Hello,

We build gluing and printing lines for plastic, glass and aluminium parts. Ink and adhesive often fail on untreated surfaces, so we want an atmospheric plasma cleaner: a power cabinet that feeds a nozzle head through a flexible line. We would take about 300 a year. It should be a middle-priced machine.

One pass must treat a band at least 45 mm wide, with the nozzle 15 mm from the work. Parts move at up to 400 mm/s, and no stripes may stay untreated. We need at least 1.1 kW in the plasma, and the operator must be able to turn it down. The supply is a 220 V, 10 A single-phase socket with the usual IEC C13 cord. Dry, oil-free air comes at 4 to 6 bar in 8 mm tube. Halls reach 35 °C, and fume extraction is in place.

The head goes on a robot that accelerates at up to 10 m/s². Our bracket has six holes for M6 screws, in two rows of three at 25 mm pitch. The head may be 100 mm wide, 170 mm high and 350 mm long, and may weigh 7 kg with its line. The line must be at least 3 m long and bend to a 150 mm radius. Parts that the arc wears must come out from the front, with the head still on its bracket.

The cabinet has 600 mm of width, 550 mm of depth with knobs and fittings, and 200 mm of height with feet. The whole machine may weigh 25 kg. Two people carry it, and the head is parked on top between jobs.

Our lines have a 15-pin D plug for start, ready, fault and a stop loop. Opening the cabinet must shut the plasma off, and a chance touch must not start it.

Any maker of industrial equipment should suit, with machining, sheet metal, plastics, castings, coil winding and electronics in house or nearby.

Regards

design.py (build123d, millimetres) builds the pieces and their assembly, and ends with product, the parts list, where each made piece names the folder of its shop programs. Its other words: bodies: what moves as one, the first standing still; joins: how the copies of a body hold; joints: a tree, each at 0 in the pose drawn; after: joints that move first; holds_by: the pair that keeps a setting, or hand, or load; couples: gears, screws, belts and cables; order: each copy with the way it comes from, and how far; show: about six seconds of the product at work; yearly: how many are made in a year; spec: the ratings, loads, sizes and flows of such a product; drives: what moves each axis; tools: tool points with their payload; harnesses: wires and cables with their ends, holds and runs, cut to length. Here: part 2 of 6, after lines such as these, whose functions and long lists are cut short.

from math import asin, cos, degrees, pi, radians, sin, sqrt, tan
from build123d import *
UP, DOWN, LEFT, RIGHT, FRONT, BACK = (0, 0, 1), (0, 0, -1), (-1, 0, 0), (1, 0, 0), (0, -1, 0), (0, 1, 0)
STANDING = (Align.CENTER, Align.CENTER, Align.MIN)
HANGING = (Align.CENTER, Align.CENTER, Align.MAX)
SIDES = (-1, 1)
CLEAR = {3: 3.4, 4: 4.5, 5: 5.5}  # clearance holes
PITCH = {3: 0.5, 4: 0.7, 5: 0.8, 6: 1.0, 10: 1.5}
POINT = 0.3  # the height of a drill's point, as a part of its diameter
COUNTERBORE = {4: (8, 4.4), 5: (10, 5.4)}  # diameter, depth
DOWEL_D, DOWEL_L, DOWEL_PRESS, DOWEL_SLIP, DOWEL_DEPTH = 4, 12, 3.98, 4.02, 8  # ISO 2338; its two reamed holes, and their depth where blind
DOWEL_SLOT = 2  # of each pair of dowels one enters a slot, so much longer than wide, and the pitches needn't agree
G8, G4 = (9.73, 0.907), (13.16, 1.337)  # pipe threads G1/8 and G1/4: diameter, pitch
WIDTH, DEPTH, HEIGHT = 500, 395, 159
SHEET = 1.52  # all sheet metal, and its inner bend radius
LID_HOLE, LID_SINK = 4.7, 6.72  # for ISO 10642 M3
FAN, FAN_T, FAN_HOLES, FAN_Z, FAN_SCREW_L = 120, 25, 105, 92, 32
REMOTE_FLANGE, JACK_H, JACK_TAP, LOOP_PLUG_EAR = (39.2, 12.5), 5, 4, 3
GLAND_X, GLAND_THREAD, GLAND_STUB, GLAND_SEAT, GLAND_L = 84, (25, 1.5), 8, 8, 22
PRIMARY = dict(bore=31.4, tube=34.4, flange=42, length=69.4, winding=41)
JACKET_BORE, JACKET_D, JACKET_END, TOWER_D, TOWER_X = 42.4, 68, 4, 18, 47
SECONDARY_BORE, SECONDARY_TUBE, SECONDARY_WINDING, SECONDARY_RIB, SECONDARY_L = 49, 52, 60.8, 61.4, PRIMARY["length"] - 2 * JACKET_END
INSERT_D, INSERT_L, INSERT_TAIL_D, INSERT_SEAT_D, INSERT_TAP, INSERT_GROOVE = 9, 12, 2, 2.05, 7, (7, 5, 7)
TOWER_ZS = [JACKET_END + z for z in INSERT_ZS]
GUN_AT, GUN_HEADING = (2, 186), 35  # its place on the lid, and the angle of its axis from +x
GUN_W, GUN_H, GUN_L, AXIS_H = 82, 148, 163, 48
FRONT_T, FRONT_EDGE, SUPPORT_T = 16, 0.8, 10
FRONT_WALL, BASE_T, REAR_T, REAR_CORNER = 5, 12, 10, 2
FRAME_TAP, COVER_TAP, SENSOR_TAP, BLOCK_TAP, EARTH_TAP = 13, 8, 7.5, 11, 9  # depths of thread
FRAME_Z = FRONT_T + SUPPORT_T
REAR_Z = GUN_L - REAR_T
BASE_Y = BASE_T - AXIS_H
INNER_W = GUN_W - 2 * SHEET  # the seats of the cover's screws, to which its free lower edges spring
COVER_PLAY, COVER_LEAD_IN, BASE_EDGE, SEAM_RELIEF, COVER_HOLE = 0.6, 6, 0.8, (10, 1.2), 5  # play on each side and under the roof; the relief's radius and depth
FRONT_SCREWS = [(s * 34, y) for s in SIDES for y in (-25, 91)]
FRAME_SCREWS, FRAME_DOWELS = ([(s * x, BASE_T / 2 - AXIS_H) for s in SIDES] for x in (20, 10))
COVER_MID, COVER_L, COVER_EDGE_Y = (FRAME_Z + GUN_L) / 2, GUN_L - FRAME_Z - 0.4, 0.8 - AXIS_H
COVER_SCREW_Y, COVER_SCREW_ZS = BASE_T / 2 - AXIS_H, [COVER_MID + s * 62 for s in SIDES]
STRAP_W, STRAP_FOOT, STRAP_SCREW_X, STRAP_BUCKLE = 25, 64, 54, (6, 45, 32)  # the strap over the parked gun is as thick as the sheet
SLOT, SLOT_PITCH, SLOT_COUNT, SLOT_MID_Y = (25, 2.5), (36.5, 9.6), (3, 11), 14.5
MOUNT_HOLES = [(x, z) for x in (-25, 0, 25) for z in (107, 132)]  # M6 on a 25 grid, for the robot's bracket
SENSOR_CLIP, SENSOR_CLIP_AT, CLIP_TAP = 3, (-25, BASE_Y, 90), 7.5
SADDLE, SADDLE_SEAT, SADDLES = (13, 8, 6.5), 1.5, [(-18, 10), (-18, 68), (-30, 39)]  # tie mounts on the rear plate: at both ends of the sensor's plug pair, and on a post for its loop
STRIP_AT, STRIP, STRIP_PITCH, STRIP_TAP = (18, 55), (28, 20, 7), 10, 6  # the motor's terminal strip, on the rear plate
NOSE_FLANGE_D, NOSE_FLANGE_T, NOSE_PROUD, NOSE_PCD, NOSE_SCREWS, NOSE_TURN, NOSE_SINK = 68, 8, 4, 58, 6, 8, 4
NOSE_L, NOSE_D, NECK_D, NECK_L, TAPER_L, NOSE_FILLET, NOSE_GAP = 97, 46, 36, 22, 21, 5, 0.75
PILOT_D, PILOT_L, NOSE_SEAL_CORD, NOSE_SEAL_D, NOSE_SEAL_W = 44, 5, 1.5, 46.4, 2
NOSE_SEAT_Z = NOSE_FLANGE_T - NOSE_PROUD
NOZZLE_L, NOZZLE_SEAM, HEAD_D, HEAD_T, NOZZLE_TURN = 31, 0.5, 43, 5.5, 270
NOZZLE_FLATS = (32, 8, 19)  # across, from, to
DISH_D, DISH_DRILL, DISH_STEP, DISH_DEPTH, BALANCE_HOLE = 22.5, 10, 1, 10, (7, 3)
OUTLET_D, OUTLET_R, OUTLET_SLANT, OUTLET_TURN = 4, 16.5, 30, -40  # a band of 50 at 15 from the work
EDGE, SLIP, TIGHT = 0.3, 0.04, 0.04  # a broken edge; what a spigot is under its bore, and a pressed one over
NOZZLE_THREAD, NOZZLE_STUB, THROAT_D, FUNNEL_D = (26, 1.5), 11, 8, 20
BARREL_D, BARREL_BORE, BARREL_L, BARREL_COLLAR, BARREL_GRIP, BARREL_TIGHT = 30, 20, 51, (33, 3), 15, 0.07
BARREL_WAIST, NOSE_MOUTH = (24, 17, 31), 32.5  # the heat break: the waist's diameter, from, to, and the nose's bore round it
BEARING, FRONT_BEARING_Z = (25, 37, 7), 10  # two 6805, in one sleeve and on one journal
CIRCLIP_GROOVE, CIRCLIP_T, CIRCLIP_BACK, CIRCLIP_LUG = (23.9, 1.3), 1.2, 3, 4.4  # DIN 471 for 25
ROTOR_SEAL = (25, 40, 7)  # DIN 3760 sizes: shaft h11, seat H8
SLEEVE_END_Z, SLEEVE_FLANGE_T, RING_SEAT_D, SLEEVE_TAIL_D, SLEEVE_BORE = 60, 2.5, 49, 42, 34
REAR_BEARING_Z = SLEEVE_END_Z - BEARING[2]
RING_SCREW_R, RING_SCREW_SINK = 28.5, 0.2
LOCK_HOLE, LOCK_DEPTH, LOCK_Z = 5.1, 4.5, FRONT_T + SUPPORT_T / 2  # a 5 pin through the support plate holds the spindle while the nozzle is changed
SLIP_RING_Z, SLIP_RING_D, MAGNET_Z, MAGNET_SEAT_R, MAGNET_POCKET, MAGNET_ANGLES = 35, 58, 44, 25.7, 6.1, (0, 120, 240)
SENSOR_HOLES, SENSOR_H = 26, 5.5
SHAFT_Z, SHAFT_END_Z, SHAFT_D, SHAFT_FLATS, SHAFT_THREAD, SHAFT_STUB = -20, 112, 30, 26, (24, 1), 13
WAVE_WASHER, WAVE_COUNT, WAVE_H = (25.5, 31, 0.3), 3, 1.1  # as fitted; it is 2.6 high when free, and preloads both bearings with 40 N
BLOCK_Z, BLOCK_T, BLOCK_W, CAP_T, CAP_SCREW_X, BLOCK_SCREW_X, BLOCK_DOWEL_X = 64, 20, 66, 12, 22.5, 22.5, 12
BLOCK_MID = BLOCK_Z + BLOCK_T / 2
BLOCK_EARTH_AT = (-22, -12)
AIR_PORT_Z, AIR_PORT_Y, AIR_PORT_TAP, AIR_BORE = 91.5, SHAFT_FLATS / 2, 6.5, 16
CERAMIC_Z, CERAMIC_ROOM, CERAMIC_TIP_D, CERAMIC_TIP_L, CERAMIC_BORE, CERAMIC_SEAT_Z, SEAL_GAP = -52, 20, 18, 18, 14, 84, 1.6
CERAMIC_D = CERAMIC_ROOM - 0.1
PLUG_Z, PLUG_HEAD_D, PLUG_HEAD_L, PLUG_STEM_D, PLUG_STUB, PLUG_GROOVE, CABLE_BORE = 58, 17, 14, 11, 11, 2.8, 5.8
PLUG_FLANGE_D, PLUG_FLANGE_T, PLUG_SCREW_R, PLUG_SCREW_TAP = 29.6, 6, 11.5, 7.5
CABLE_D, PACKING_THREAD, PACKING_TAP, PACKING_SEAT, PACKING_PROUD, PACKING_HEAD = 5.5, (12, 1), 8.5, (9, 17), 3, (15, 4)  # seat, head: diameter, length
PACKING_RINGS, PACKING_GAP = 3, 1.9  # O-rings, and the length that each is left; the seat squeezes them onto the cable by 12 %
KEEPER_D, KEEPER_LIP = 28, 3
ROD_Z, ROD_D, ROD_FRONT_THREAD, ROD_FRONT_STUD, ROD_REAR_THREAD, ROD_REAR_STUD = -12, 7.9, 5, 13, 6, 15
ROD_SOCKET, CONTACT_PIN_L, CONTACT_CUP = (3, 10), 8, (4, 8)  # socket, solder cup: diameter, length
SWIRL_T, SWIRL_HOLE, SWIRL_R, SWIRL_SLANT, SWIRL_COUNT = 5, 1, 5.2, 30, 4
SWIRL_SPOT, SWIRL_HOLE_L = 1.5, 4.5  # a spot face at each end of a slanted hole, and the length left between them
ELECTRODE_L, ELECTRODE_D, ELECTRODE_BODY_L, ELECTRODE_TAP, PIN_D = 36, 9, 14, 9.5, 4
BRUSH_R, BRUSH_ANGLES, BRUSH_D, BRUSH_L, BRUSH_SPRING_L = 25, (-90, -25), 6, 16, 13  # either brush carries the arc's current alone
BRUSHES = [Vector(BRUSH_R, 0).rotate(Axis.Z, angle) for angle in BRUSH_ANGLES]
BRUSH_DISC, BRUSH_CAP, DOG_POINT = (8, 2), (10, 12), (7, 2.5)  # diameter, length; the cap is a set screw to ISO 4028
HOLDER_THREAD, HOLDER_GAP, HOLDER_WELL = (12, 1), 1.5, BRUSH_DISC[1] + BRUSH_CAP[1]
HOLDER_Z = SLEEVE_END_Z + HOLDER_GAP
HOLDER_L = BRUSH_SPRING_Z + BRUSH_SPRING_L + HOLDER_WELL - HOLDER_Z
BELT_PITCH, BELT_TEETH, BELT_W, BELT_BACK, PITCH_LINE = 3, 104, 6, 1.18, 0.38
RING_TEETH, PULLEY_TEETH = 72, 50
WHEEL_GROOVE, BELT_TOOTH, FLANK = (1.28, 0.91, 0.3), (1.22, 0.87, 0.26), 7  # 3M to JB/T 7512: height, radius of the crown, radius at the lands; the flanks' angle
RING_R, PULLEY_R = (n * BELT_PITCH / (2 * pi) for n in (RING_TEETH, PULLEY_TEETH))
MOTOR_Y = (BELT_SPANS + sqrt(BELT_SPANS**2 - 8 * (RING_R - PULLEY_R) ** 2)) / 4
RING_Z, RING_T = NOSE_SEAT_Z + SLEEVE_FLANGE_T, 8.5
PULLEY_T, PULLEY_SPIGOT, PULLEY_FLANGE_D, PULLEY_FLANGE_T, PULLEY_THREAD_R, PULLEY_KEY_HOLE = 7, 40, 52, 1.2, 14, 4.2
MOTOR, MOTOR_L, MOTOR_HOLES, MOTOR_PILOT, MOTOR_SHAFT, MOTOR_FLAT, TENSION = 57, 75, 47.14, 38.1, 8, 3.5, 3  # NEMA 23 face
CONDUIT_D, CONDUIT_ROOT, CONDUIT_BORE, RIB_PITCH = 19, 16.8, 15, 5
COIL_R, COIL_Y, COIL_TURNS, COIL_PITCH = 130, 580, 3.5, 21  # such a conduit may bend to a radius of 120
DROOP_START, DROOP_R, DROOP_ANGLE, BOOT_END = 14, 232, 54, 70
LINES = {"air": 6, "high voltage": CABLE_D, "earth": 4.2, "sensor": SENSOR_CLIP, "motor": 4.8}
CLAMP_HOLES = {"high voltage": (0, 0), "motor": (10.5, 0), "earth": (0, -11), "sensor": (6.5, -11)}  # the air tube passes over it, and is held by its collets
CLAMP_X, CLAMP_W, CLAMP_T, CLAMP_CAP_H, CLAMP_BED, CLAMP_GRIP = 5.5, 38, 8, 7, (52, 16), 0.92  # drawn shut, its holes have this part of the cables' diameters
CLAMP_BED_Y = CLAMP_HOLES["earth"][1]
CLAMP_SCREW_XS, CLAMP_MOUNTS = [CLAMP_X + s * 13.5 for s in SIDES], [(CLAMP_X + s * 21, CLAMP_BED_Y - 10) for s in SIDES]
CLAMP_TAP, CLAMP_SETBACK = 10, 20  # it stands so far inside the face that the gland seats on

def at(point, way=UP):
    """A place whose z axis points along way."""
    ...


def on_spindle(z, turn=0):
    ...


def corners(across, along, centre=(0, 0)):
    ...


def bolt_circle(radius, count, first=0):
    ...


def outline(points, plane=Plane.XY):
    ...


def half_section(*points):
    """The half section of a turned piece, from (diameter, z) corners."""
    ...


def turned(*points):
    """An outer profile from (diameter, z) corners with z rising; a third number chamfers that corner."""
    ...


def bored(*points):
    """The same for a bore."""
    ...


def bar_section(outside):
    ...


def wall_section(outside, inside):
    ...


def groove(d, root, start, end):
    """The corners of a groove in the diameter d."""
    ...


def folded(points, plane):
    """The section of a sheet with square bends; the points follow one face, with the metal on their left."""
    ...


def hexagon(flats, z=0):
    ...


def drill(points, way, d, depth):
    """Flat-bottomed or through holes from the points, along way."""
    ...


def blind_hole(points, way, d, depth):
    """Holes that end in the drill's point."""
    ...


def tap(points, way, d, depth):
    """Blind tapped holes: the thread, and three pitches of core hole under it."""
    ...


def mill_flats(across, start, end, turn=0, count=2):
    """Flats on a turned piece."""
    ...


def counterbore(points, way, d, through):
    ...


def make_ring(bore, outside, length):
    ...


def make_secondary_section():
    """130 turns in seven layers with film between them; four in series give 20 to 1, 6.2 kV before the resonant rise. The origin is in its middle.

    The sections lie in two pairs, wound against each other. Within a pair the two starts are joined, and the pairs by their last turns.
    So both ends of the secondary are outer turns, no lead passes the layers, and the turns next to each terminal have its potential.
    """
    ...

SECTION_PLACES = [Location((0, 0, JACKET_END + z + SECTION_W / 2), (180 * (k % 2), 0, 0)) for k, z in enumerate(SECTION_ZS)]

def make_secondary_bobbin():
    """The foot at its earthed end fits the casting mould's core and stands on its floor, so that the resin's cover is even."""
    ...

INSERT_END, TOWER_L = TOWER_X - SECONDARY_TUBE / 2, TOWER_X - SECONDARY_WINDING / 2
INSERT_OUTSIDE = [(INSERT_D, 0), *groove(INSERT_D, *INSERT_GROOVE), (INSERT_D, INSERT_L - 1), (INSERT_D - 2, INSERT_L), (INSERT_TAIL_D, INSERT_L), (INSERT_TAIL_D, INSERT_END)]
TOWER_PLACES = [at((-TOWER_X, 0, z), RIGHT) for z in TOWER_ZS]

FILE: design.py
def make_coil_terminal():
    """Its tail is glued to the bottom of a hole in the bobbin's cheek, and the winding's end is soldered to it. Its groove keys it in the resin."""
    with BuildPart() as terminal:
        revolve(bar_section(INSERT_OUTSIDE), Axis.Z)
        tap([(0, 0, 0)], UP, 4, INSERT_TAP)
    return terminal.part


def make_resin_jacket():
    """Epoxy cast under vacuum round the wound secondary, with a tower for each end of it."""
    former, section = make_secondary_bobbin(), make_secondary_section()
    with BuildPart() as insert:
        revolve(bar_section(INSERT_OUTSIDE), Axis.Z)
    with BuildPart() as jacket:
        Cylinder(JACKET_D / 2, PRIMARY["length"], align=STANDING)
        with Locations(*TOWER_PLACES):
            Cone(TOWER_D / 2, TOWER_D / 2 + 1, TOWER_L, align=STANDING)
        Hole(JACKET_BORE / 2)
        with Locations((0, 0, JACKET_END)):
            add(former, mode=Mode.SUBTRACT)
        with Locations(*SECTION_PLACES):
            add(section, mode=Mode.SUBTRACT)
        with Locations(*TOWER_PLACES):
            add(insert.part, mode=Mode.SUBTRACT)
        drill([(-SECONDARY_TUBE / 2, 0, z) for z in TOWER_ZS], LEFT, INSERT_SEAT_D, INSERT_END - TOWER_L)  # the glue and the solder on the tails
    return jacket.part


# ======== Gun: housing

def gun_outline():
    with BuildSketch() as sketch:
        with Locations((0, -AXIS_H)):
            Rectangle(GUN_W, GUN_H, align=(Align.CENTER, Align.MIN))
        fillet(sketch.vertices().group_by(Axis.Y)[-1], 2 * SHEET)
    return sketch.sketch


def rear_outline():
    """Clear of the cover's stiff bends and of its weld's root; ramps lead the cover's edges onto the foot."""
    x, top, (radius, depth) = INNER_W / 2, GUN_H - AXIS_H - SHEET - COVER_PLAY, SEAM_RELIEF
    side = [(x, -AXIS_H), (x, BASE_Y), (x - COVER_PLAY, BASE_Y + COVER_LEAD_IN), (x - COVER_PLAY, top)]
    with BuildSketch() as sketch:
        Polygon(*side, *[(-across, y) for across, y in side[::-1]], align=None)
        fillet(sketch.vertices().group_by(Axis.Y)[-1], REAR_CORNER)
        with Locations((0, top + radius - depth)):
            Circle(radius, mode=Mode.SUBTRACT)
    return sketch.sketch


def belt_loop(lower, upper, z):
    """The outline round a circle on the spindle and one on the motor's shaft."""
    lean = asin((lower - upper) / MOTOR_Y)
    a, b = (lower * cos(lean), lower * sin(lean)), (upper * cos(lean), MOTOR_Y + upper * sin(lean))
    with BuildSketch(Plane.XY.offset(z)) as sketch:
        with BuildLine():
            ThreePointArc((-a[0], a[1]), (0, -lower), a)
            Line(a, b)
            ThreePointArc(b, (0, MOTOR_Y + upper), (-b[0], b[1]))
            Line((-b[0], b[1]), (-a[0], a[1]))
        make_face()
    return sketch.sketch


def belt_room():
    return belt_loop(RING_R + 3, PULLEY_FLANGE_D / 2 + 4, FRONT_WALL)


def make_front_plate():
    """The belt's guard; the nose's flange turns in its bore."""
    with BuildPart() as plate:
        extrude(gun_outline(), FRONT_T)
        chamfer(plate.edges().group_by(Axis.Z)[0] + plate.edges().group_by(Axis.Z)[-1], FRONT_EDGE)
        Hole(NOSE_FLANGE_D / 2 + NOSE_GAP)
        extrude(belt_room(), FRONT_T, UP, mode=Mode.SUBTRACT)
        counterbore(FRONT_SCREWS, UP, 4, FRONT_T)
    return plate.part


MOTOR_SCREWS = corners(MOTOR_HOLES, MOTOR_HOLES, (0, MOTOR_Y))
SUPPORT_BORE, PILOT_SLOT = RING_SEAT_D + 2 * NOSE_GAP, ([(0, MOTOR_Y)], MOTOR_PILOT + 0.2)
SUPPORT_LOCK_HOLE = ([(GUN_W / 2, 0, LOCK_Z - FRONT_T)], LEFT, LOCK_HOLE, (GUN_W - RING_SEAT_D) / 2)


def tension_slots(points, width):
    with BuildSketch() as slots:
        with Locations(*points):
            SlotCenterToCenter(TENSION, width, rotation=90)
    return slots.sketch


def dowel_slot(point, way):
    with BuildSketch(Plane(point, x_dir=RIGHT, z_dir=way)) as slot:
        SlotCenterToCenter(DOWEL_SLOT, DOWEL_SLIP)
    return slot.sketch


def make_support_plate():
    """Carries the motor in slots that tension the belt. The rotor passes through it without touching."""
    with BuildPart() as plate:
        extrude(gun_outline(), SUPPORT_T)
        # bore, slots and holes
        Hole(SUPPORT_BORE / 2)
        drill(*SUPPORT_LOCK_HOLE)
        extrude(tension_slots(*PILOT_SLOT), SUPPORT_T, mode=Mode.SUBTRACT)
        extrude(tension_slots(MOTOR_SCREWS, CLEAR[4]), SUPPORT_T, mode=Mode.SUBTRACT)
        extrude(tension_slots(MOTOR_SCREWS, COUNTERBORE[4][0]), COUNTERBORE[4][1], mode=Mode.SUBTRACT)
        drill(FRONT_SCREWS, UP, 4, SUPPORT_T)
        counterbore(FRAME_SCREWS, UP, 5, SUPPORT_T)
        drill(FRAME_DOWELS[:1], UP, DOWEL_SLIP, SUPPORT_T)
        extrude(dowel_slot((*FRAME_DOWELS[1], SUPPORT_T), DOWN), DOWEL_DEPTH, mode=Mode.SUBTRACT)
    return plate.part


def cover_taps(z):
    return [([(s * INNER_W / 2, COVER_SCREW_Y, z)], (-s, 0, 0), 4, COVER_TAP) for s in SIDES]


# Tapped holes: mouths, direction, size, depth
BASE_L = REAR_Z - FRAME_Z
BASE_EDGE_TAPS = [(FRAME_SCREWS, UP, 5, FRAME_TAP), ([(x, y, BASE_L) for x, y in FRAME_SCREWS], DOWN, 5, FRAME_TAP), *cover_taps(COVER_SCREW_ZS[0] - FRAME_Z)]
REAR_EDGE_TAPS = cover_taps(COVER_SCREW_ZS[1] - REAR_Z)
BASE_MOUNT_HOLES = [(x, -AXIS_H, z - FRAME_Z) for x, z in MOUNT_HOLES]
BASE_BLOCK_HOLES, BASE_DOWEL_HOLES = ([(s * x, -AXIS_H, BLOCK_MID - FRAME_Z) for s in SIDES] for x in (BLOCK_SCREW_X, BLOCK_DOWEL_X))
BASE_SENSOR_HOLES = [(s * SENSOR_HOLES / 2, BASE_Y, MAGNET_Z - FRAME_Z) for s in SIDES]
BASE_CLIP_HOLES = [Vector(SENSOR_CLIP_AT) - (0, 0, FRAME_Z)]
STRIP_SCREWS = [(STRIP_AT[0] + s * STRIP_PITCH / 2, STRIP_AT[1]) for s in SIDES]


def make_gun_base():
    # its dowels centre the spindle in the plates' bores
    with BuildPart() as base:
        with Locations((0, BASE_Y - BASE_T / 2)):
            Box(INNER_W, BASE_T, BASE_L, align=STANDING)
        chamfer(base.edges().group_by(Axis.Y)[-1], BASE_EDGE)
        for holes in BASE_EDGE_TAPS:
            tap(*holes)
        counterbore(BASE_BLOCK_HOLES, BACK, 5, BASE_T)
        blind_hole(FRAME_DOWELS, UP, DOWEL_PRESS, DOWEL_DEPTH)
        drill(BASE_DOWEL_HOLES, BACK, DOWEL_PRESS, BASE_T)
        tap(BASE_SENSOR_HOLES, FRONT, 3, SENSOR_TAP)
        tap(BASE_CLIP_HOLES, FRONT, 4, CLIP_TAP)
        drill(BASE_MOUNT_HOLES, BACK, 6, BASE_T)
    return base.part


def make_rear_plate():
    with BuildPart() as plate:
        extrude(rear_outline(), REAR_T)
        Hole(GLAND_THREAD[0] / 2)
        counterbore([(x, y, REAR_T) for x, y in FRAME_SCREWS], DOWN, 5, REAR_T)
        for holes in REAR_EDGE_TAPS:
            tap(*holes)
        tap(STRIP_SCREWS + SADDLES, UP, 3, STRIP_TAP)
        drill(CLAMP_MOUNTS, UP, 4, REAR_T)
    return plate.part


def make_gun_cover():
    # one of two like halves, welded along the top, since the brake can't fold so deep a U
    x, top = GUN_W / 2, GUN_H - AXIS_H
    with BuildPart() as cover:
        extrude(folded([(x, COVER_EDGE_Y), (x, top), (0, top)], Plane.XY), COVER_L / 2, both=True)
        with BuildSketch(Plane.ZY):
            with Locations((0, SLOT_MID_Y)):
                with GridLocations(*SLOT_PITCH, *SLOT_COUNT):
                    SlotOverall(*SLOT)
            with Locations(*[(z - COVER_MID, COVER_SCREW_Y) for z in COVER_SCREW_ZS]):
                Circle(COVER_HOLE / 2)
        extrude(amount=x, both=True, mode=Mode.SUBTRACT)
    return cover.part


def make_head_strap():
    """It holds the parked gun on the lid while the cabinet is carried; the buckle opens it."""
    x, top = GUN_W / 2, GUN_H - AXIS_H
    with BuildPart() as strap:
        extrude(folded([(-STRAP_FOOT, -AXIS_H), (-x, -AXIS_H), (-x, top), (x, top), (x, -AXIS_H), (STRAP_FOOT, -AXIS_H)], Plane.XY), STRAP_W / 2, both=True)
        with Locations((x + SHEET / 2, 30, 0)):
            Box(*STRAP_BUCKLE, align=(Align.MIN, Align.CENTER, Align.CENTER))
        drill([(s * STRAP_SCREW_X, -AXIS_H, 0) for s in SIDES], BACK, CLEAR[4], SHEET)
    return strap.part


# ======== Gun: what spins

NOSE_HOLES = bolt_circle(NOSE_PCD / 2, NOSE_SCREWS)
NOSE_FLANGE_Z, NOSE_PILOT_Z, NOSE_ROOM, BARREL_SEAT_L = NOSE_L - NOSE_FLANGE_T, NOSE_L - PILOT_L - 0.5, BARREL_COLLAR[0] + 0.5, BARREL_L - BARREL_COLLAR[1]
NOSE_OUTSIDE = turned((NECK_D, 0, EDGE), (NECK_D, NECK_L), (NOSE_D, NECK_L + TAPER_L), (NOSE_D, NOSE_FLANGE_Z), (NOSE_FLANGE_D, NOSE_FLANGE_Z, 0.5), (NOSE_FLANGE_D, NOSE_L, EDGE))
NOSE_SHOULDER = BARREL_SEAT_L - NOZZLE_SEAM
NOSE_RELIEF = bored((NOSE_MOUTH, 0), (NOSE_MOUTH, NOSE_SHOULDER - BARREL_GRIP), (BARREL_D, NOSE_SHOULDER - BARREL_GRIP))
NOSE_INSIDE = bored((BARREL_D, 0), (BARREL_D, NOSE_SHOULDER, EDGE), (NOSE_ROOM, NOSE_SHOULDER),
                    (NOSE_ROOM, NOSE_PILOT_Z), (PILOT_D, NOSE_PILOT_Z), (PILOT_D, NOSE_L - NOSE_SEAL_W, EDGE), (NOSE_SEAL_D, NOSE_L - NOSE_SEAL_W), (NOSE_SEAL_D, NOSE_L, 0.5))


def make_nose():
    with BuildPart() as nose:
        revolve(wall_section(NOSE_OUTSIDE, NOSE_RELIEF + NOSE_INSIDE[1:]), Axis.Z)
        fillet(nose.edges().filter_by(GeomType.CIRCLE).filter_by_position(Axis.Z, NOSE_FLANGE_Z - 0.1, NOSE_FLANGE_Z + 0.1).sort_by(SortBy.RADIUS)[0], NOSE_FILLET)
        drill(NOSE_HOLES, UP, CLEAR[4], NOSE_L)
        drill(NOSE_HOLES, UP, COUNTERBORE[4][0], NOSE_FLANGE_Z + NOSE_SINK)
    return nose.part


NOZZLE_END, THROAT_Z = NOZZLE_L + NOZZLE_STUB, OUTLET_R / tan(radians(OUTLET_SLANT))
THROAT_FLOOR, OUTLET_AT = THROAT_Z - 1.5, Vector(OUTLET_R, 0).rotate(Axis.Z, OUTLET_TURN)
OUTLET_RUN = Vector(0, 0, THROAT_Z) - OUTLET_AT
NOZZLE_RELIEF = (23.6, NOZZLE_L, NOZZLE_L + 3)  # reliefs and grooves: diameter, from, to
NOZZLE_OUTSIDE = turned((HEAD_D, 0, 0.5), (HEAD_D, HEAD_T), (NECK_D, HEAD_T + 2), (NECK_D, NOZZLE_L, EDGE), *groove(NOZZLE_THREAD[0], *NOZZLE_RELIEF)[1:], (NOZZLE_THREAD[0], NOZZLE_END, 1))
DISH_FLOOR = DISH_DEPTH - POINT * DISH_DRILL
NOZZLE_DISH = bored((DISH_D, 0), (DISH_DRILL, DISH_FLOOR - DISH_STEP))
NOZZLE_FUNNEL = bored((THROAT_D, THROAT_Z + 3), (FUNNEL_D, NOZZLE_END))


def make_nozzle():
    """The arc ends in its throat; the jet leaves by the slanted outlet. The blind hole opposite balances it."""
    inside = [*NOZZLE_DISH, (DISH_DRILL, DISH_FLOOR), (0, DISH_DEPTH), (0, THROAT_FLOOR - POINT * THROAT_D), (THROAT_D, THROAT_FLOOR), *NOZZLE_FUNNEL]
    with BuildPart() as nozzle:
        revolve(wall_section(NOZZLE_OUTSIDE, inside), Axis.Z)
        drill([(0, 0, THROAT_Z)], -OUTLET_RUN, OUTLET_D, OUTLET_RUN.length + OUTLET_D)
        blind_hole([-OUTLET_AT], UP, *BALANCE_HOLE)
        mill_flats(*NOZZLE_FLATS)
    return nozzle.part


BARREL_RELIEF = (NOZZLE_THREAD[0] + 0.4, NOZZLE_STUB, NOZZLE_STUB + 3)
BARREL_HEAD_D = BARREL_D - 0.3
BARREL_OUTSIDE = turned((BARREL_HEAD_D, 0, 0.2), *groove(BARREL_HEAD_D, *BARREL_WAIST), (BARREL_D + BARREL_TIGHT, BARREL_SEAT_L - BARREL_GRIP), (BARREL_D + BARREL_TIGHT, BARREL_SEAT_L),
                        (BARREL_COLLAR[0], BARREL_SEAT_L, EDGE), (BARREL_COLLAR[0], BARREL_L, EDGE))
BARREL_INSIDE = bored((NOZZLE_THREAD[0], 0), *groove(NOZZLE_THREAD[0], *BARREL_RELIEF)[:3], (BARREL_BORE, BARREL_RELIEF[2]), (BARREL_BORE, BARREL_L, 1))


def make_barrel():
    """The earthed electrode. The nozzle seats on its end, clear of the nose, and only its cool rear is pressed in: the thin waist keeps the arc's heat from belt and bearings."""
    with BuildPart() as barrel:
        revolve(wall_section(BARREL_OUTSIDE, BARREL_INSIDE), Axis.Z)
    return barrel.part


SLEEVE_SHOULDER, SLEEVE_LOCK, SLEEVE_TAIL, SLEEVE_FLOOR, SLEEVE_L = (z - NOSE_SEAT_Z for z in (FRONT_BEARING_Z + BEARING[2], LOCK_Z, SLIP_RING_Z, REAR_BEARING_Z, SLEEVE_END_Z))
SLEEVE_FLANGE_D = NOSE_FLANGE_D - 2
SLEEVE_SEAT = BEARING[1] - 0.02  # N6: the rings that turn under the belt's pull are the tight ones, and a warm sleeve adds to the bearings' play
SLEEVE_OUTSIDE = turned((PILOT_D - SLIP, -PILOT_L, 0.5), (PILOT_D - SLIP, 0), (SLEEVE_FLANGE_D, 0, EDGE), (SLEEVE_FLANGE_D, SLEEVE_FLANGE_T, EDGE),
                        (RING_SEAT_D - SLIP, SLEEVE_FLANGE_T), (RING_SEAT_D - SLIP, SLEEVE_TAIL, 0.5), (SLEEVE_TAIL_D - SLIP, SLEEVE_TAIL), (SLEEVE_TAIL_D - SLIP, SLEEVE_L, 0.5))
SEAL_FLOOR = ROTOR_SEAL[2] - PILOT_L
SLEEVE_FRONT = bored((ROTOR_SEAL[1], -PILOT_L, 0.5), (ROTOR_SEAL[1], SEAL_FLOOR), (SLEEVE_SEAT, SEAL_FLOOR, EDGE), (SLEEVE_SEAT, SLEEVE_SHOULDER), (SLEEVE_BORE, SLEEVE_SHOULDER))
SLEEVE_REAR = bored((SLEEVE_BORE, SLEEVE_FLOOR), (SLEEVE_SEAT, SLEEVE_FLOOR), (SLEEVE_SEAT, SLEEVE_L, EDGE))
SLEEVE_LOCK_HOLES = [([(s * RING_SEAT_D / 2, 0, SLEEVE_LOCK)], (-s, 0, 0), LOCK_HOLE, LOCK_DEPTH) for s in SIDES]
RING_SCREWS, RING_COUNTERSINK = bolt_circle(RING_SCREW_R, 2, 90), LID_SINK + 2 * RING_SCREW_SINK


def make_rotor_sleeve():
    # z = 0 is the face that the nose sits on
    with BuildPart() as sleeve:
        revolve(wall_section(SLEEVE_OUTSIDE, SLEEVE_FRONT + SLEEVE_REAR), Axis.Z)
        drill(NOSE_HOLES, UP, CLEAR[4], SLEEVE_FLANGE_T)
        with Locations(*[at(p, DOWN) for p in RING_SCREWS]):
            CounterSinkHole(CLEAR[3] / 2, RING_COUNTERSINK / 2, SLEEVE_FLANGE_T, counter_sink_angle=90)
        for hole in SLEEVE_LOCK_HOLES:
            blind_hole(*hole)
    return sleeve.part


def toothed_section(tip_d, teeth):
    height, crown, blend = WHEEL_GROOVE
    flank = radians(FLANK)
    x, y = tip_d / 2 - height + crown * (1 - sin(flank)), crown * cos(flank)
    with BuildSketch() as gap:
        with BuildLine():
            ThreePointArc((x, -y), (tip_d / 2 - height, 0), (x, y))
            Polyline((x, y), (x + height, y + height * tan(flank)), (x + height, -y - height * tan(flank)), (x, -y))
        make_face()
    with BuildSketch() as section:
        Circle(tip_d / 2)
        with PolarLocations(0, teeth):
            add(gap.sketch, mode=Mode.SUBTRACT)
        fillet([v for v in section.vertices() if Vector(v).length > tip_d / 2 - 0.01], blend)
    return section.sketch

RING_TIP_D, PULLEY_TIP_D = 2 * (RING_R - PITCH_LINE), 2 * (PULLEY_R - PITCH_LINE)
RING_INSIDE = bored((RING_SEAT_D, 0, 0.5), (RING_SEAT_D, RING_T))


def ring_section():
    return Rot(0, 0, 90 - NOSE_TURN) * toothed_section(RING_TIP_D, RING_TEETH)


def make_driven_ring():
    # the nose's six screws go into it, and two more keep it on the sleeve while the nose is off
    with BuildPart() as ring:
        extrude(ring_section(), RING_T, UP)
        revolve(bar_section(RING_INSIDE), Axis.Z, mode=Mode.SUBTRACT)
        drill(NOSE_HOLES, UP, 4, RING_T)
        drill(RING_SCREWS, UP, 3, RING_T)
    return ring.part


PULLEY_END, PULLEY_BORE = PULLEY_T / 2 + PULLEY_FLANGE_T, MOTOR_SHAFT + 0.02
PULLEY_HUB = turned((PULLEY_SPIGOT + 2 * TIGHT, -PULLEY_END, 0.15), (PULLEY_SPIGOT + 2 * TIGHT, PULLEY_END, 0.15))


def pulley_section():
    return Rot(0, 0, 90) * toothed_section(PULLEY_TIP_D, PULLEY_TEETH)


def make_motor_pulley():
    # a set screw bears on the shaft's flat
    with BuildPart() as pulley:
        extrude(pulley_section(), PULLEY_T / 2, both=True)
        revolve(bar_section(PULLEY_HUB), Axis.Z)
        Hole(PULLEY_BORE / 2)
        drill([(0, 0, 0)], BACK, 4, PULLEY_THREAD_R)
        drill([(0, PULLEY_THREAD_R, 0)], BACK, PULLEY_KEY_HOLE, PULLEY_R)
    return pulley.part


PULLEY_FLANGE_OUTSIDE = turned((PULLEY_FLANGE_D - 4, 0), (PULLEY_FLANGE_D, 0.4), (PULLEY_FLANGE_D, PULLEY_FLANGE_T))
PULLEY_FLANGE_INSIDE = bored((PULLEY_SPIGOT, 0, 0.2), (PULLEY_SPIGOT, PULLEY_FLANGE_T))


def make_pulley_flange():
    # its bevel leads the belt in
    with BuildPart() as flange:
        revolve(wall_section(PULLEY_FLANGE_OUTSIDE, PULLEY_FLANGE_INSIDE), Axis.Z)
    return flange.part


SLIP_RING_L, SLIP_RING_HUB = SLEEVE_END_Z - SLIP_RING_Z, Vector(0, 0, MAGNET_Z - SLIP_RING_Z)
SLIP_RING_WAYS = [Vector(1, 0).rotate(Axis.Z, angle) for angle in MAGNET_ANGLES]
SLIP_RING_OUTSIDE = turned((SLIP_RING_D, 0, EDGE), (SLIP_RING_D, SLIP_RING_L, EDGE))
SLIP_RING_INSIDE = bored((SLEEVE_TAIL_D, 0, EDGE), (SLEEVE_TAIL_D, SLIP_RING_L, EDGE))


def make_slip_ring():
    # the two brushes run on its rear face; three magnets and three set screws alternate round it
    with BuildPart() as ring:
        revolve(wall_section(SLIP_RING_OUTSIDE, SLIP_RING_INSIDE), Axis.Z)
        for way in SLIP_RING_WAYS:
            blind_hole([SLIP_RING_HUB + way * SLIP_RING_D], -way, MAGNET_POCKET, SLIP_RING_D - MAGNET_SEAT_R)
            drill([SLIP_RING_HUB], -way, 4, SLIP_RING_D / 2)
    return ring.part


# ======== Gun: fixed shaft, electrode and earthing

SHAFT_BEARING, SHAFT_SHOULDER, SHAFT_SEAT, SHAFT_PORT, SHAFT_BLOCK, SHAFT_L = (z - SHAFT_Z for z in (FRONT_BEARING_Z, SLEEVE_END_Z + WAVE_H, CERAMIC_SEAT_Z, AIR_PORT_Z, BLOCK_Z, SHAFT_END_Z))
JOURNAL_D, STEM_D = BEARING[0] - 0.01, ROTOR_SEAL[0] - 0.1  # the journal is g6: the rear bearing slides on it as the rotor warms
SHAFT_RELIEF = (22.5, SHAFT_STUB - 3, SHAFT_STUB)
SEAL_TRACK = (SHAFT_STUB + 2, SHAFT_BEARING - 5)  # hardened and ground
SHAFT_GROOVE = (CIRCLIP_GROOVE[0], SHAFT_BEARING - CIRCLIP_GROOVE[1], SHAFT_BEARING)
SHAFT_CLAMP = (SHAFT_FLATS, SHAFT_BLOCK - 0.05, SHAFT_BLOCK + BLOCK_T + 0.05)
SHAFT_PORT_FLAT = (*SHAFT_CLAMP[:2], SHAFT_L + 1)  # the upper flat runs out aft, as the air fitting's seat
SHAFT_OUTSIDE = turned((SHAFT_THREAD[0], 0, 0.7), *groove(SHAFT_THREAD[0], *SHAFT_RELIEF), *[(STEM_D, z) for z in SEAL_TRACK], (JOURNAL_D, SEAL_TRACK[1] + 0.5), *groove(JOURNAL_D, *SHAFT_GROOVE),
                       (JOURNAL_D, SHAFT_SHOULDER), (SHAFT_D - SLIP, SHAFT_SHOULDER, EDGE), (SHAFT_D - SLIP, SHAFT_L, 0.5))
SHAFT_INSIDE = bored((CERAMIC_ROOM, 0, EDGE), (CERAMIC_ROOM, SHAFT_SEAT), (AIR_BORE, SHAFT_SEAT), (AIR_BORE, SHAFT_L - 1.5), (AIR_BORE + 1, SHAFT_L))
PLUG_SCREWS = bolt_circle(PLUG_SCREW_R, 2)
SHAFT_END_TAPS = [([p + (0, 0, SHAFT_L) for p in PLUG_SCREWS], DOWN, 3, PLUG_SCREW_TAP)]


def make_fixed_shaft():
    """The rotor turns on it. It is hollow and carries air and high voltage, so neither needs a rotary joint."""
    with BuildPart() as shaft:
        revolve(wall_section(SHAFT_OUTSIDE, SHAFT_INSIDE), Axis.Z)
        mill_flats(*SHAFT_CLAMP, turn=-90, count=1)
        mill_flats(*SHAFT_PORT_FLAT, turn=90, count=1)
        drill([(0, 0, SHAFT_PORT)], BACK, G8[0], SHAFT_D)  # G1/8 air port
        tap(*SHAFT_END_TAPS[0])
    return shaft.part


BLOCK_TOP = SHAFT_FLATS / 2 - 0.5  # the cap bears on the shaft alone
BLOCK_CAP_HOLES = [(s * CAP_SCREW_X, BLOCK_TOP, BLOCK_T / 2) for s in SIDES]
BLOCK_FOOT_HOLES, BLOCK_DOWEL_HOLES = ([(s * x, BASE_Y, BLOCK_T / 2) for s in SIDES] for x in (BLOCK_SCREW_X, BLOCK_DOWEL_X))
CAP_HOLES = [(s * CAP_SCREW_X, CAP_T, BLOCK_T / 2) for s in SIDES]


def make_shaft_block():
    with BuildPart() as block:
        with BuildSketch():
            with Locations((0, BASE_Y)):
                Rectangle(BLOCK_W, BLOCK_TOP - BASE_Y, align=(Align.CENTER, Align.MIN))
            Rectangle(SHAFT_D, SHAFT_FLATS, mode=Mode.SUBTRACT)
        extrude(amount=BLOCK_T)
        drill(BRUSHES, UP, HOLDER_THREAD[0], BLOCK_T)
        tap(BLOCK_CAP_HOLES, FRONT, 5, BLOCK_TAP)
        tap(BLOCK_FOOT_HOLES, BACK, 5, BLOCK_TAP)
        blind_hole(BLOCK_DOWEL_HOLES[:1], BACK, DOWEL_SLIP, DOWEL_DEPTH)
        extrude(dowel_slot(BLOCK_DOWEL_HOLES[1], BACK), DOWEL_DEPTH, mode=Mode.SUBTRACT)
        tap([(*BLOCK_EARTH_AT, BLOCK_T)], DOWN, 4, EARTH_TAP)
    return block.part


def make_shaft_cap():
    with BuildPart() as cap:
        Box(BLOCK_W, CAP_T, BLOCK_T, align=(Align.CENTER, Align.MIN, Align.MIN))
        drill(CAP_HOLES, FRONT, CLEAR[5], CAP_T)
    return cap.part


CERAMIC_L, CERAMIC_LAND = CERAMIC_SEAT_Z - SEAL_GAP - CERAMIC_Z, ROD_Z - CERAMIC_Z + 3  # the bore is ground as far as it centres the swirl ring
CERAMIC_OUTSIDE = turned((CERAMIC_TIP_D, 0, 0.5), (CERAMIC_TIP_D, CERAMIC_TIP_L), (CERAMIC_D, CERAMIC_TIP_L), (CERAMIC_D, CERAMIC_L, EDGE))
CERAMIC_INSIDE = bored((CERAMIC_BORE, 0), (CERAMIC_BORE, CERAMIC_LAND), (CERAMIC_BORE + 0.5, CERAMIC_LAND + 1), (CERAMIC_BORE + 0.5, CERAMIC_L))


def make_ceramic_tube():
    with BuildPart() as tube:
        revolve(wall_section(CERAMIC_OUTSIDE, CERAMIC_INSIDE), Axis.Z)
    return tube.part


KEEPER_Z = CERAMIC_Z + CERAMIC_TIP_L - KEEPER_LIP
KEEPER_FLOOR = SHAFT_Z - KEEPER_Z
KEEPER_L = KEEPER_FLOOR + SHAFT_STUB - 1
KEEPER_MOUTH, KEEPER_BORE, KEEPER_FLATS = CERAMIC_TIP_D + 0.4, CERAMIC_D + 0.4, (24, 0, 9)
KEEPER_RELIEF = (SHAFT_THREAD[0] + 0.4, KEEPER_FLOOR, KEEPER_FLOOR + 2)
KEEPER_OUTSIDE = turned((KEEPER_D, 0, 1.5), (KEEPER_D, KEEPER_L, EDGE))
KEEPER_INSIDE = bored((KEEPER_MOUTH, 0), (KEEPER_MOUTH, KEEPER_LIP), (KEEPER_BORE, KEEPER_LIP), (KEEPER_BORE, KEEPER_RELIEF[1]), *groove(SHAFT_THREAD[0], *KEEPER_RELIEF)[1:], (SHAFT_THREAD[0], KEEPER_L))


def make_retaining_sleeve():
    """Screws home on the fixed shaft's end and holds the ceramic tube against its seal. It is of brass, which doesn't gall on the shaft."""
    with BuildPart() as sleeve:
        revolve(wall_section(KEEPER_OUTSIDE, KEEPER_INSIDE), Axis.Z)
        mill_flats(*KEEPER_FLATS)
    return sleeve.part


PLUG_L = SHAFT_END_Z - PLUG_Z
PLUG_END, PLUG_SPIGOT, PLUG_TAP = PLUG_L + PLUG_HEAD_L, AIR_BORE - 0.1, ROD_REAR_STUD + 2
PLUG_SEAL_GROOVE = (AIR_BORE - 2 * SEAL_GAP, PLUG_L - PLUG_STUB / 2 - PLUG_GROOVE, PLUG_L - PLUG_STUB / 2)
PACKING_CORE = (PACKING_THREAD[0] - PACKING_THREAD[1], PACKING_TAP + 2 * PACKING_THREAD[1])
PLUG_OUTSIDE = turned((PLUG_STEM_D, 0, 0.5), (PLUG_STEM_D, PLUG_L - PLUG_STUB), (PLUG_SPIGOT, PLUG_L - PLUG_STUB, 1), *groove(PLUG_SPIGOT, *PLUG_SEAL_GROOVE), (PLUG_SPIGOT, PLUG_L),
                      (PLUG_FLANGE_D, PLUG_L), (PLUG_FLANGE_D, PLUG_L + PLUG_FLANGE_T), (PLUG_HEAD_D, PLUG_L + PLUG_FLANGE_T), (PLUG_HEAD_D, PLUG_END, 0.5))


def make_insulator_plug():
    """Shuts the shaft, carries the conductor rod, and takes the high-voltage cable. Two screws in its flange hold it against the spanner on the electrode."""
    with BuildPart() as plug:
        revolve(bar_section(PLUG_OUTSIDE), Axis.Z)
        Hole(CABLE_BORE / 2)
        drill([(0, 0, 0)], UP, ROD_REAR_THREAD, PLUG_TAP)
        drill([(0, 0, PLUG_END)], DOWN, *PACKING_SEAT)
        drill([(0, 0, PLUG_END)], DOWN, *PACKING_CORE)
        drill([(0, 0, PLUG_END)], DOWN, PACKING_THREAD[0], PACKING_TAP)
        drill(PLUG_SCREWS, UP, CLEAR[3], PLUG_END)
    return plug.part


PACKING_SHANK, PACKING_NOSE_D = PACKING_SEAT[1] - PACKING_RINGS * PACKING_GAP + PACKING_PROUD, PACKING_SEAT[0] - 0.2
PACKING_L, PACKING_START, PACKING_Z = PACKING_SHANK + PACKING_HEAD[1], 5, PLUG_Z + PLUG_END + PACKING_PROUD - PACKING_SHANK
PACKING_RELIEF, PACKING_FLATS = (10.5, PACKING_SHANK - 2, PACKING_SHANK), (13, PACKING_SHANK + 1, PACKING_L)
PACKING_OUTSIDE = turned((PACKING_NOSE_D, 0, EDGE), (PACKING_NOSE_D, PACKING_START), (PACKING_THREAD[0], PACKING_START, 0.6), *groove(PACKING_THREAD[0], *PACKING_RELIEF)[:3],
                         (PACKING_HEAD[0], PACKING_SHANK), (PACKING_HEAD[0], PACKING_L, 0.5))


def make_packing_screw():
    """Squeezes three O-rings onto the high-voltage cable, which keep the air in and grip the cable. Its head stands clear, to be taken up."""
    with BuildPart() as screw:
        revolve(bar_section(PACKING_OUTSIDE), Axis.Z)
        Hole(CABLE_BORE / 2)
        mill_flats(*PACKING_FLATS)
    return screw.part


ROD_L, ROD_MOUTH = PLUG_Z - ROD_Z, ROD_SOCKET[0] + 1
ROD_END, ROD_RELIEF, ROD_RUN_OUT = ROD_L + ROD_REAR_STUD, (4.6, ROD_L, ROD_L + 2), 2 - SWIRL_T
ROD_OUTSIDE = turned((ROD_FRONT_THREAD, -ROD_FRONT_STUD, 0.5), (ROD_FRONT_THREAD, 0), (ROD_D, 0), (ROD_D, ROD_L), *groove(ROD_REAR_THREAD, *ROD_RELIEF)[1:], (ROD_REAR_THREAD, ROD_END, 0.6))


def make_conductor_rod():
    """The contact pin on the high-voltage cable plugs into the reamed socket in its rear end."""
    with BuildPart() as rod:
        revolve(bar_section(ROD_OUTSIDE), Axis.Z)
        blind_hole([(0, 0, ROD_END)], DOWN, *ROD_SOCKET)
        with Locations((0, 0, ROD_END)):
            Cone(ROD_SOCKET[0] / 2, ROD_MOUTH / 2, (ROD_MOUTH - ROD_SOCKET[0]) / 2, align=HANGING, mode=Mode.SUBTRACT)
    return rod.part


SWIRL_D, SWIRL_BORE = CERAMIC_BORE - 0.05, ROD_FRONT_THREAD + 0.1
SWIRL_OUTSIDE = turned((SWIRL_D, 0, EDGE), (SWIRL_D, SWIRL_T, EDGE))
SWIRL_AXES = [Axis(p + (0, 0, SWIRL_T / 2), Vector(UP).rotate(Axis((0, 0, 0), p), SWIRL_SLANT)) for p in bolt_circle(SWIRL_R, SWIRL_COUNT)]
SWIRL_SPOTS = [(axis.position + axis.direction * s * SWIRL_HOLE_L / 2, axis.direction * s) for s in SIDES for axis in SWIRL_AXES]  # floor, and the way out


def make_swirl_ring():
    """Its slanted holes meter the air and turn it into the vortex that holds the arc on the axis. Spot faces give the drill a square start; it goes in either way round."""
    with BuildPart() as ring:
        revolve(wall_section(SWIRL_OUTSIDE, bored((SWIRL_BORE, 0, EDGE), (SWIRL_BORE, SWIRL_T, EDGE))), Axis.Z)
        with Locations(*[at(axis.position, axis.direction) for axis in SWIRL_AXES]):
            Hole(SWIRL_HOLE / 2)
        for floor, way in SWIRL_SPOTS:
            drill([floor], way, SWIRL_SPOT, SWIRL_SPOT)
    return ring.part


ELECTRODE_OUTSIDE = turned((ELECTRODE_D, 0, EDGE), (ELECTRODE_D, ELECTRODE_BODY_L), (PIN_D, ELECTRODE_BODY_L + 5), (PIN_D, ELECTRODE_L - 2.5), (1, ELECTRODE_L))
ELECTRODE_FLATS = (8, 8, ELECTRODE_BODY_L + 2)


def make_electrode():
    with BuildPart() as electrode:
        revolve(bar_section(ELECTRODE_OUTSIDE), Axis.Z)
        tap([(0, 0, 0)], UP, ROD_FRONT_THREAD, ELECTRODE_TAP)
        mill_flats(*ELECTRODE_FLATS)
    return electrode.part


HOLDER_START, HOLDER_SEAT, BRUSH_BORE = BLOCK_Z - HOLDER_Z, BLOCK_Z + BLOCK_T - HOLDER_Z, BRUSH_D + 0.1
HOLDER_CORE, HOLDER_TAP = BRUSH_CAP[0] - PITCH[BRUSH_CAP[0]], HOLDER_WELL - 1.5 * PITCH[BRUSH_CAP[0]]
HOLDER_NOSE_D, HOLDER_HEAD_D, HOLDER_RELIEF, HOLDER_FLATS = 10, 17, (10.5, HOLDER_SEAT - 2, HOLDER_SEAT), (15, HOLDER_L - 10, HOLDER_L)
HOLDER_OUTSIDE = turned((HOLDER_NOSE_D, 0, EDGE), (HOLDER_NOSE_D, HOLDER_START), (HOLDER_THREAD[0], HOLDER_START + 1), *groove(HOLDER_THREAD[0], *HOLDER_RELIEF)[:3],
                        (HOLDER_HEAD_D, HOLDER_SEAT), (HOLDER_HEAD_D, HOLDER_L, 0.5))


def make_brush_holder():
    """The cap clamps the pigtail's disc on the flat floor of its hole, with 4 N m; the spring only feeds the brush."""
    with BuildPart() as holder:
        revolve(bar_section(HOLDER_OUTSIDE), Axis.Z)
        Hole(BRUSH_BORE / 2)
        drill([(0, 0, HOLDER_L)], DOWN, HOLDER_CORE, HOLDER_WELL)
        drill([(0, 0, HOLDER_L)], DOWN, BRUSH_CAP[0], HOLDER_TAP)
        mill_flats(*HOLDER_FLATS)
    return holder.part


BRUSH_SPRING = dict(wire=0.4, outer=5.6, active_coils=18, free_length=26)  # 40 kPa on a new brush, 25 on one worn by 5, when it is changed


def make_brush_spring():
    return make_ring(BRUSH_SPRING["outer"] - 2 * BRUSH_SPRING["wire"], BRUSH_SPRING["outer"], BRUSH_SPRING_L)


# ======== Conduit

CONDUIT_START = on_spindle(GUN_L + GLAND_SEAT).position
RUN_OUT = (GLAND_X + COIL_R * (1 + sin(radians(GUN_HEADING))) - CONDUIT_START.X) / cos(radians(GUN_HEADING))
RUN_BACK = COIL_Y - CONDUIT_START.Y - RUN_OUT * sin(radians(GUN_HEADING)) - COIL_R * cos(radians(GUN_HEADING))
# Seen from above: length, and whether it bends to the left at COIL_R
CONDUIT_PLAN = [(RUN_OUT, False), (COIL_R * radians(90 - GUN_HEADING), True), (RUN_BACK, False), (2 * pi * COIL_R * COIL_TURNS, True), (COIL_Y - DEPTH - GLAND_SEAT, False)]
CONDUIT_RUN = sum(length for length, _ in CONDUIT_PLAN)


def conduit_height(run):
    """Height and slope: over the lid's edge, down to the bench, and up through the coil."""
    angle = radians(DROOP_ANGLE)
    crest = DROOP_START + DROOP_R * sin(angle)
    trough = crest + (CONDUIT_START.Z - CONDUIT_D / 2 - (DROOP_R + COIL_R) * (1 - cos(angle))) / tan(angle)
    if run < trough:
        tilt = asin(max(min(run, crest) - DROOP_START, 0) / DROOP_R)
        return CONDUIT_START.Z - DROOP_R * (1 - cos(tilt)) - max(run - crest, 0) * tan(angle), -tan(tilt)
    tilt = asin(max(sin(angle) - (run - trough) / COIL_R, 0))
    turns = min(max(run - sum(length for length, _ in CONDUIT_PLAN[:3]), 0) / (2 * pi * COIL_R), COIL_TURNS)
    return CONDUIT_D / 2 + COIL_R * (1 - cos(tilt)) + turns * COIL_PITCH, COIL_PITCH / (2 * pi * COIL_R) if 0 < turns < COIL_TURNS else -tan(tilt)


def conduit_section(run):
    """The plane across the conduit, so far from the gun as seen from above; its axes carry on the gun's."""
    x, y, heading, left = CONDUIT_START.X, CONDUIT_START.Y, radians(GUN_HEADING), run
    for length, bends in CONDUIT_PLAN:
        step = min(left, length)
        if bends:
            turned = heading + step / COIL_R
            x, y, heading = x + COIL_R * (sin(turned) - sin(heading)), y - COIL_R * (cos(turned) - cos(heading)), turned
        else:
            x, y = x + step * cos(heading), y + step * sin(heading)
        left -= step
    z, slope = conduit_height(run)
    return Plane((x, y, z), x_dir=(-sin(heading), cos(heading), 0), z_dir=(cos(heading), sin(heading), slope))


def conduit_sections(step, start=0, end=CONDUIT_RUN):
    runs = [start]
    while runs[-1] < end - 1.5 * step:
        runs.append(runs[-1] + step / sqrt(1 + conduit_height(runs[-1])[1] ** 2))
    return [conduit_section(run) for run in (*runs, end)]


def hose(outside, inside):
    """A hose through (diameter, plane) rings: along its outside and back through its bore."""
    rings = [Edge.make_circle(d / 2, plane) for d, plane in outside + inside[::-1]]
    skin = Shell([Face.make_surface_from_curves(a, b) for a, b in zip(rings, [*rings[1:], rings[0]])])
    with BuildPart() as tube:
        add(Solid(skin), clean=False)
    return tube.part


def make_conduit():
    ribs = conduit_sections(RIB_PITCH / 2)
    return hose([(CONDUIT_ROOT if k % 2 else CONDUIT_D, plane) for k, plane in enumerate(ribs)], [(CONDUIT_BORE, plane) for plane in conduit_sections(2.5 * RIB_PITCH)])


def make_conduit_boot():
    planes = conduit_sections(RIB_PITCH, GLAND_L - GLAND_SEAT, BOOT_END)
    return hose([(CONDUIT_D + 1.4, plane) for plane in planes], [(CONDUIT_D, plane) for plane in planes])


CLAMP_TAPS = [([(x, CLAMP_BED_Y, CLAMP_T / 2) for x in CLAMP_SCREW_XS], FRONT, 4, CLAMP_TAP)]


def clamp_grooves(low, high):
    """Middle and diameter of each hole in the faces of a layer."""
    return [((x, y), round(CLAMP_GRIP * LINES[name], 1)) for name, (x, y) in CLAMP_HOLES.items() if y in (low, high)]


def clamp_layer(width, low, high):
    with BuildSketch() as layer:
        with Locations((CLAMP_X, (low + high) / 2)):
            Rectangle(width, high - low)
        for middle, d in clamp_grooves(low, high):
            with Locations(middle):
                Circle(d / 2, mode=Mode.SUBTRACT)
    return layer.sketch


def make_clamp_bed():
    """Two screws draw cap and bar down on it and squeeze the four cables between them, so that no pull reaches a terminal."""
    with BuildPart() as bed:
        extrude(clamp_layer(CLAMP_BED[0], CLAMP_BED_Y - CLAMP_BED[1], CLAMP_BED_Y), CLAMP_T)
        drill(CLAMP_MOUNTS, UP, CLEAR[4], CLAMP_T)
        tap(*CLAMP_TAPS[0])
    return bed.part


def clamp_jaw(low, high):
    # it insulates, since the high-voltage cable lies in it
    with BuildPart() as jaw:
        extrude(clamp_layer(CLAMP_W, low, high), CLAMP_T)
        drill([(x, high, CLAMP_T / 2) for x in CLAMP_SCREW_XS], FRONT, CLEAR[4], high - low)
    return jaw.part


def make_clamp_bar():
    return clamp_jaw(CLAMP_BED_Y, 0)


def make_clamp_cap():
    return clamp_jaw(0, CLAMP_CAP_H)


# ======== Standard parts

def shank(d, length):
    return half_section((0, 0), (d, 0), (d, 0.12 * d - length), (0.76 * d, -length), (0, -length))


def cross_recess(d, top):
    for plane in (Plane.XZ, Plane.YZ):
        extrude(outline([(-0.55 * d, top), (-0.15 * d, top - 0.5 * d), (0.15 * d, top - 0.5 * d), (0.55 * d, top)], plane), 0.11 * d, both=True, mode=Mode.SUBTRACT)


def make_cap_screw(d, length):
    head, key = {3: (5.5, 2.5), 4: (7, 3), 5: (8.5, 4)}[d]
    with BuildPart() as screw:
        revolve(shank(d, length), Axis.Z)
        revolve(half_section((0, 0), (head, 0), (head, 0.9 * d), (head - 0.18 * d, d), (0, d)), Axis.Z)
        extrude(hexagon(key, d), -0.55 * d, mode=Mode.SUBTRACT)
    return screw.part


def domed_head(head, rim, crown, height):
    with BuildSketch(Plane.XZ) as sketch:
        with BuildLine():
            Polyline((crown / 2, height), (0, height), (0, 0), (head / 2, 0), (head / 2, rim))
            SagittaArc((crown / 2, height), (head / 2, rim), 0.1 * height)
        make_face()
    return sketch.sketch


def make_pan_screw(d, length):
    head, height = {3: (5.6, 2.4), 4: (8, 3.1)}[d]
    with BuildPart() as screw:
        revolve(shank(d, length), Axis.Z)
        revolve(domed_head(head, 0.45 * height, 0.6 * head, height), Axis.Z)
        cross_recess(d, height)
    return screw.part


def make_fan_screw():
    with BuildPart() as screw:
        revolve(shank(4, FAN_SCREW_L), Axis.Z)
        revolve(domed_head(9.4, 0.5, 3, 2.5), Axis.Z)
        cross_recess(4, 2.5)
    return screw.part


def make_cover_screw():
    with BuildPart() as screw:
        revolve(shank(4, 8), Axis.Z)
        revolve(domed_head(7.6, 0.33, 3.1, 2.2), Axis.Z)
        extrude(hexagon(2.5, 2.2), -1.3, mode=Mode.SUBTRACT)
    return screw.part


def make_lid_screw():
    with BuildPart() as screw:
        revolve(shank(3, 8), Axis.Z)
        Cone(1.5, LID_SINK / 2, (LID_SINK - 3) / 2, align=HANGING)
        extrude(hexagon(2), -1.3, mode=Mode.SUBTRACT)
    return screw.part


def make_set_screw(d, length):
    with BuildPart() as screw:
        revolve(shank(d, length), Axis.Z)
        extrude(hexagon(d / 2), -0.4 * length, mode=Mode.SUBTRACT)
    return screw.part


def make_brush_cap():
    (d, length), (dog, dog_l) = BRUSH_CAP, DOG_POINT
    with BuildPart() as screw:
        revolve(bar_section(turned((dog, -length), (dog, dog_l - length), (d, dog_l - length, 1), (d, 0, 0.8))), Axis.Z)
        extrude(hexagon(d / 2), -0.4 * d, mode=Mode.SUBTRACT)
    return screw.part


def make_earth_post():
    with BuildPart() as bolt:
        revolve(shank(5, 20), Axis.Z)
        extrude(hexagon(8), 3.5)
    return bolt.part


def make_jack_screw():
    with BuildPart() as screw:
        revolve(shank(3, 6), Axis.Z)
        extrude(hexagon(5), JACK_H)
        drill([(0, 0, JACK_H)], DOWN, 3, JACK_TAP)
    return screw.part
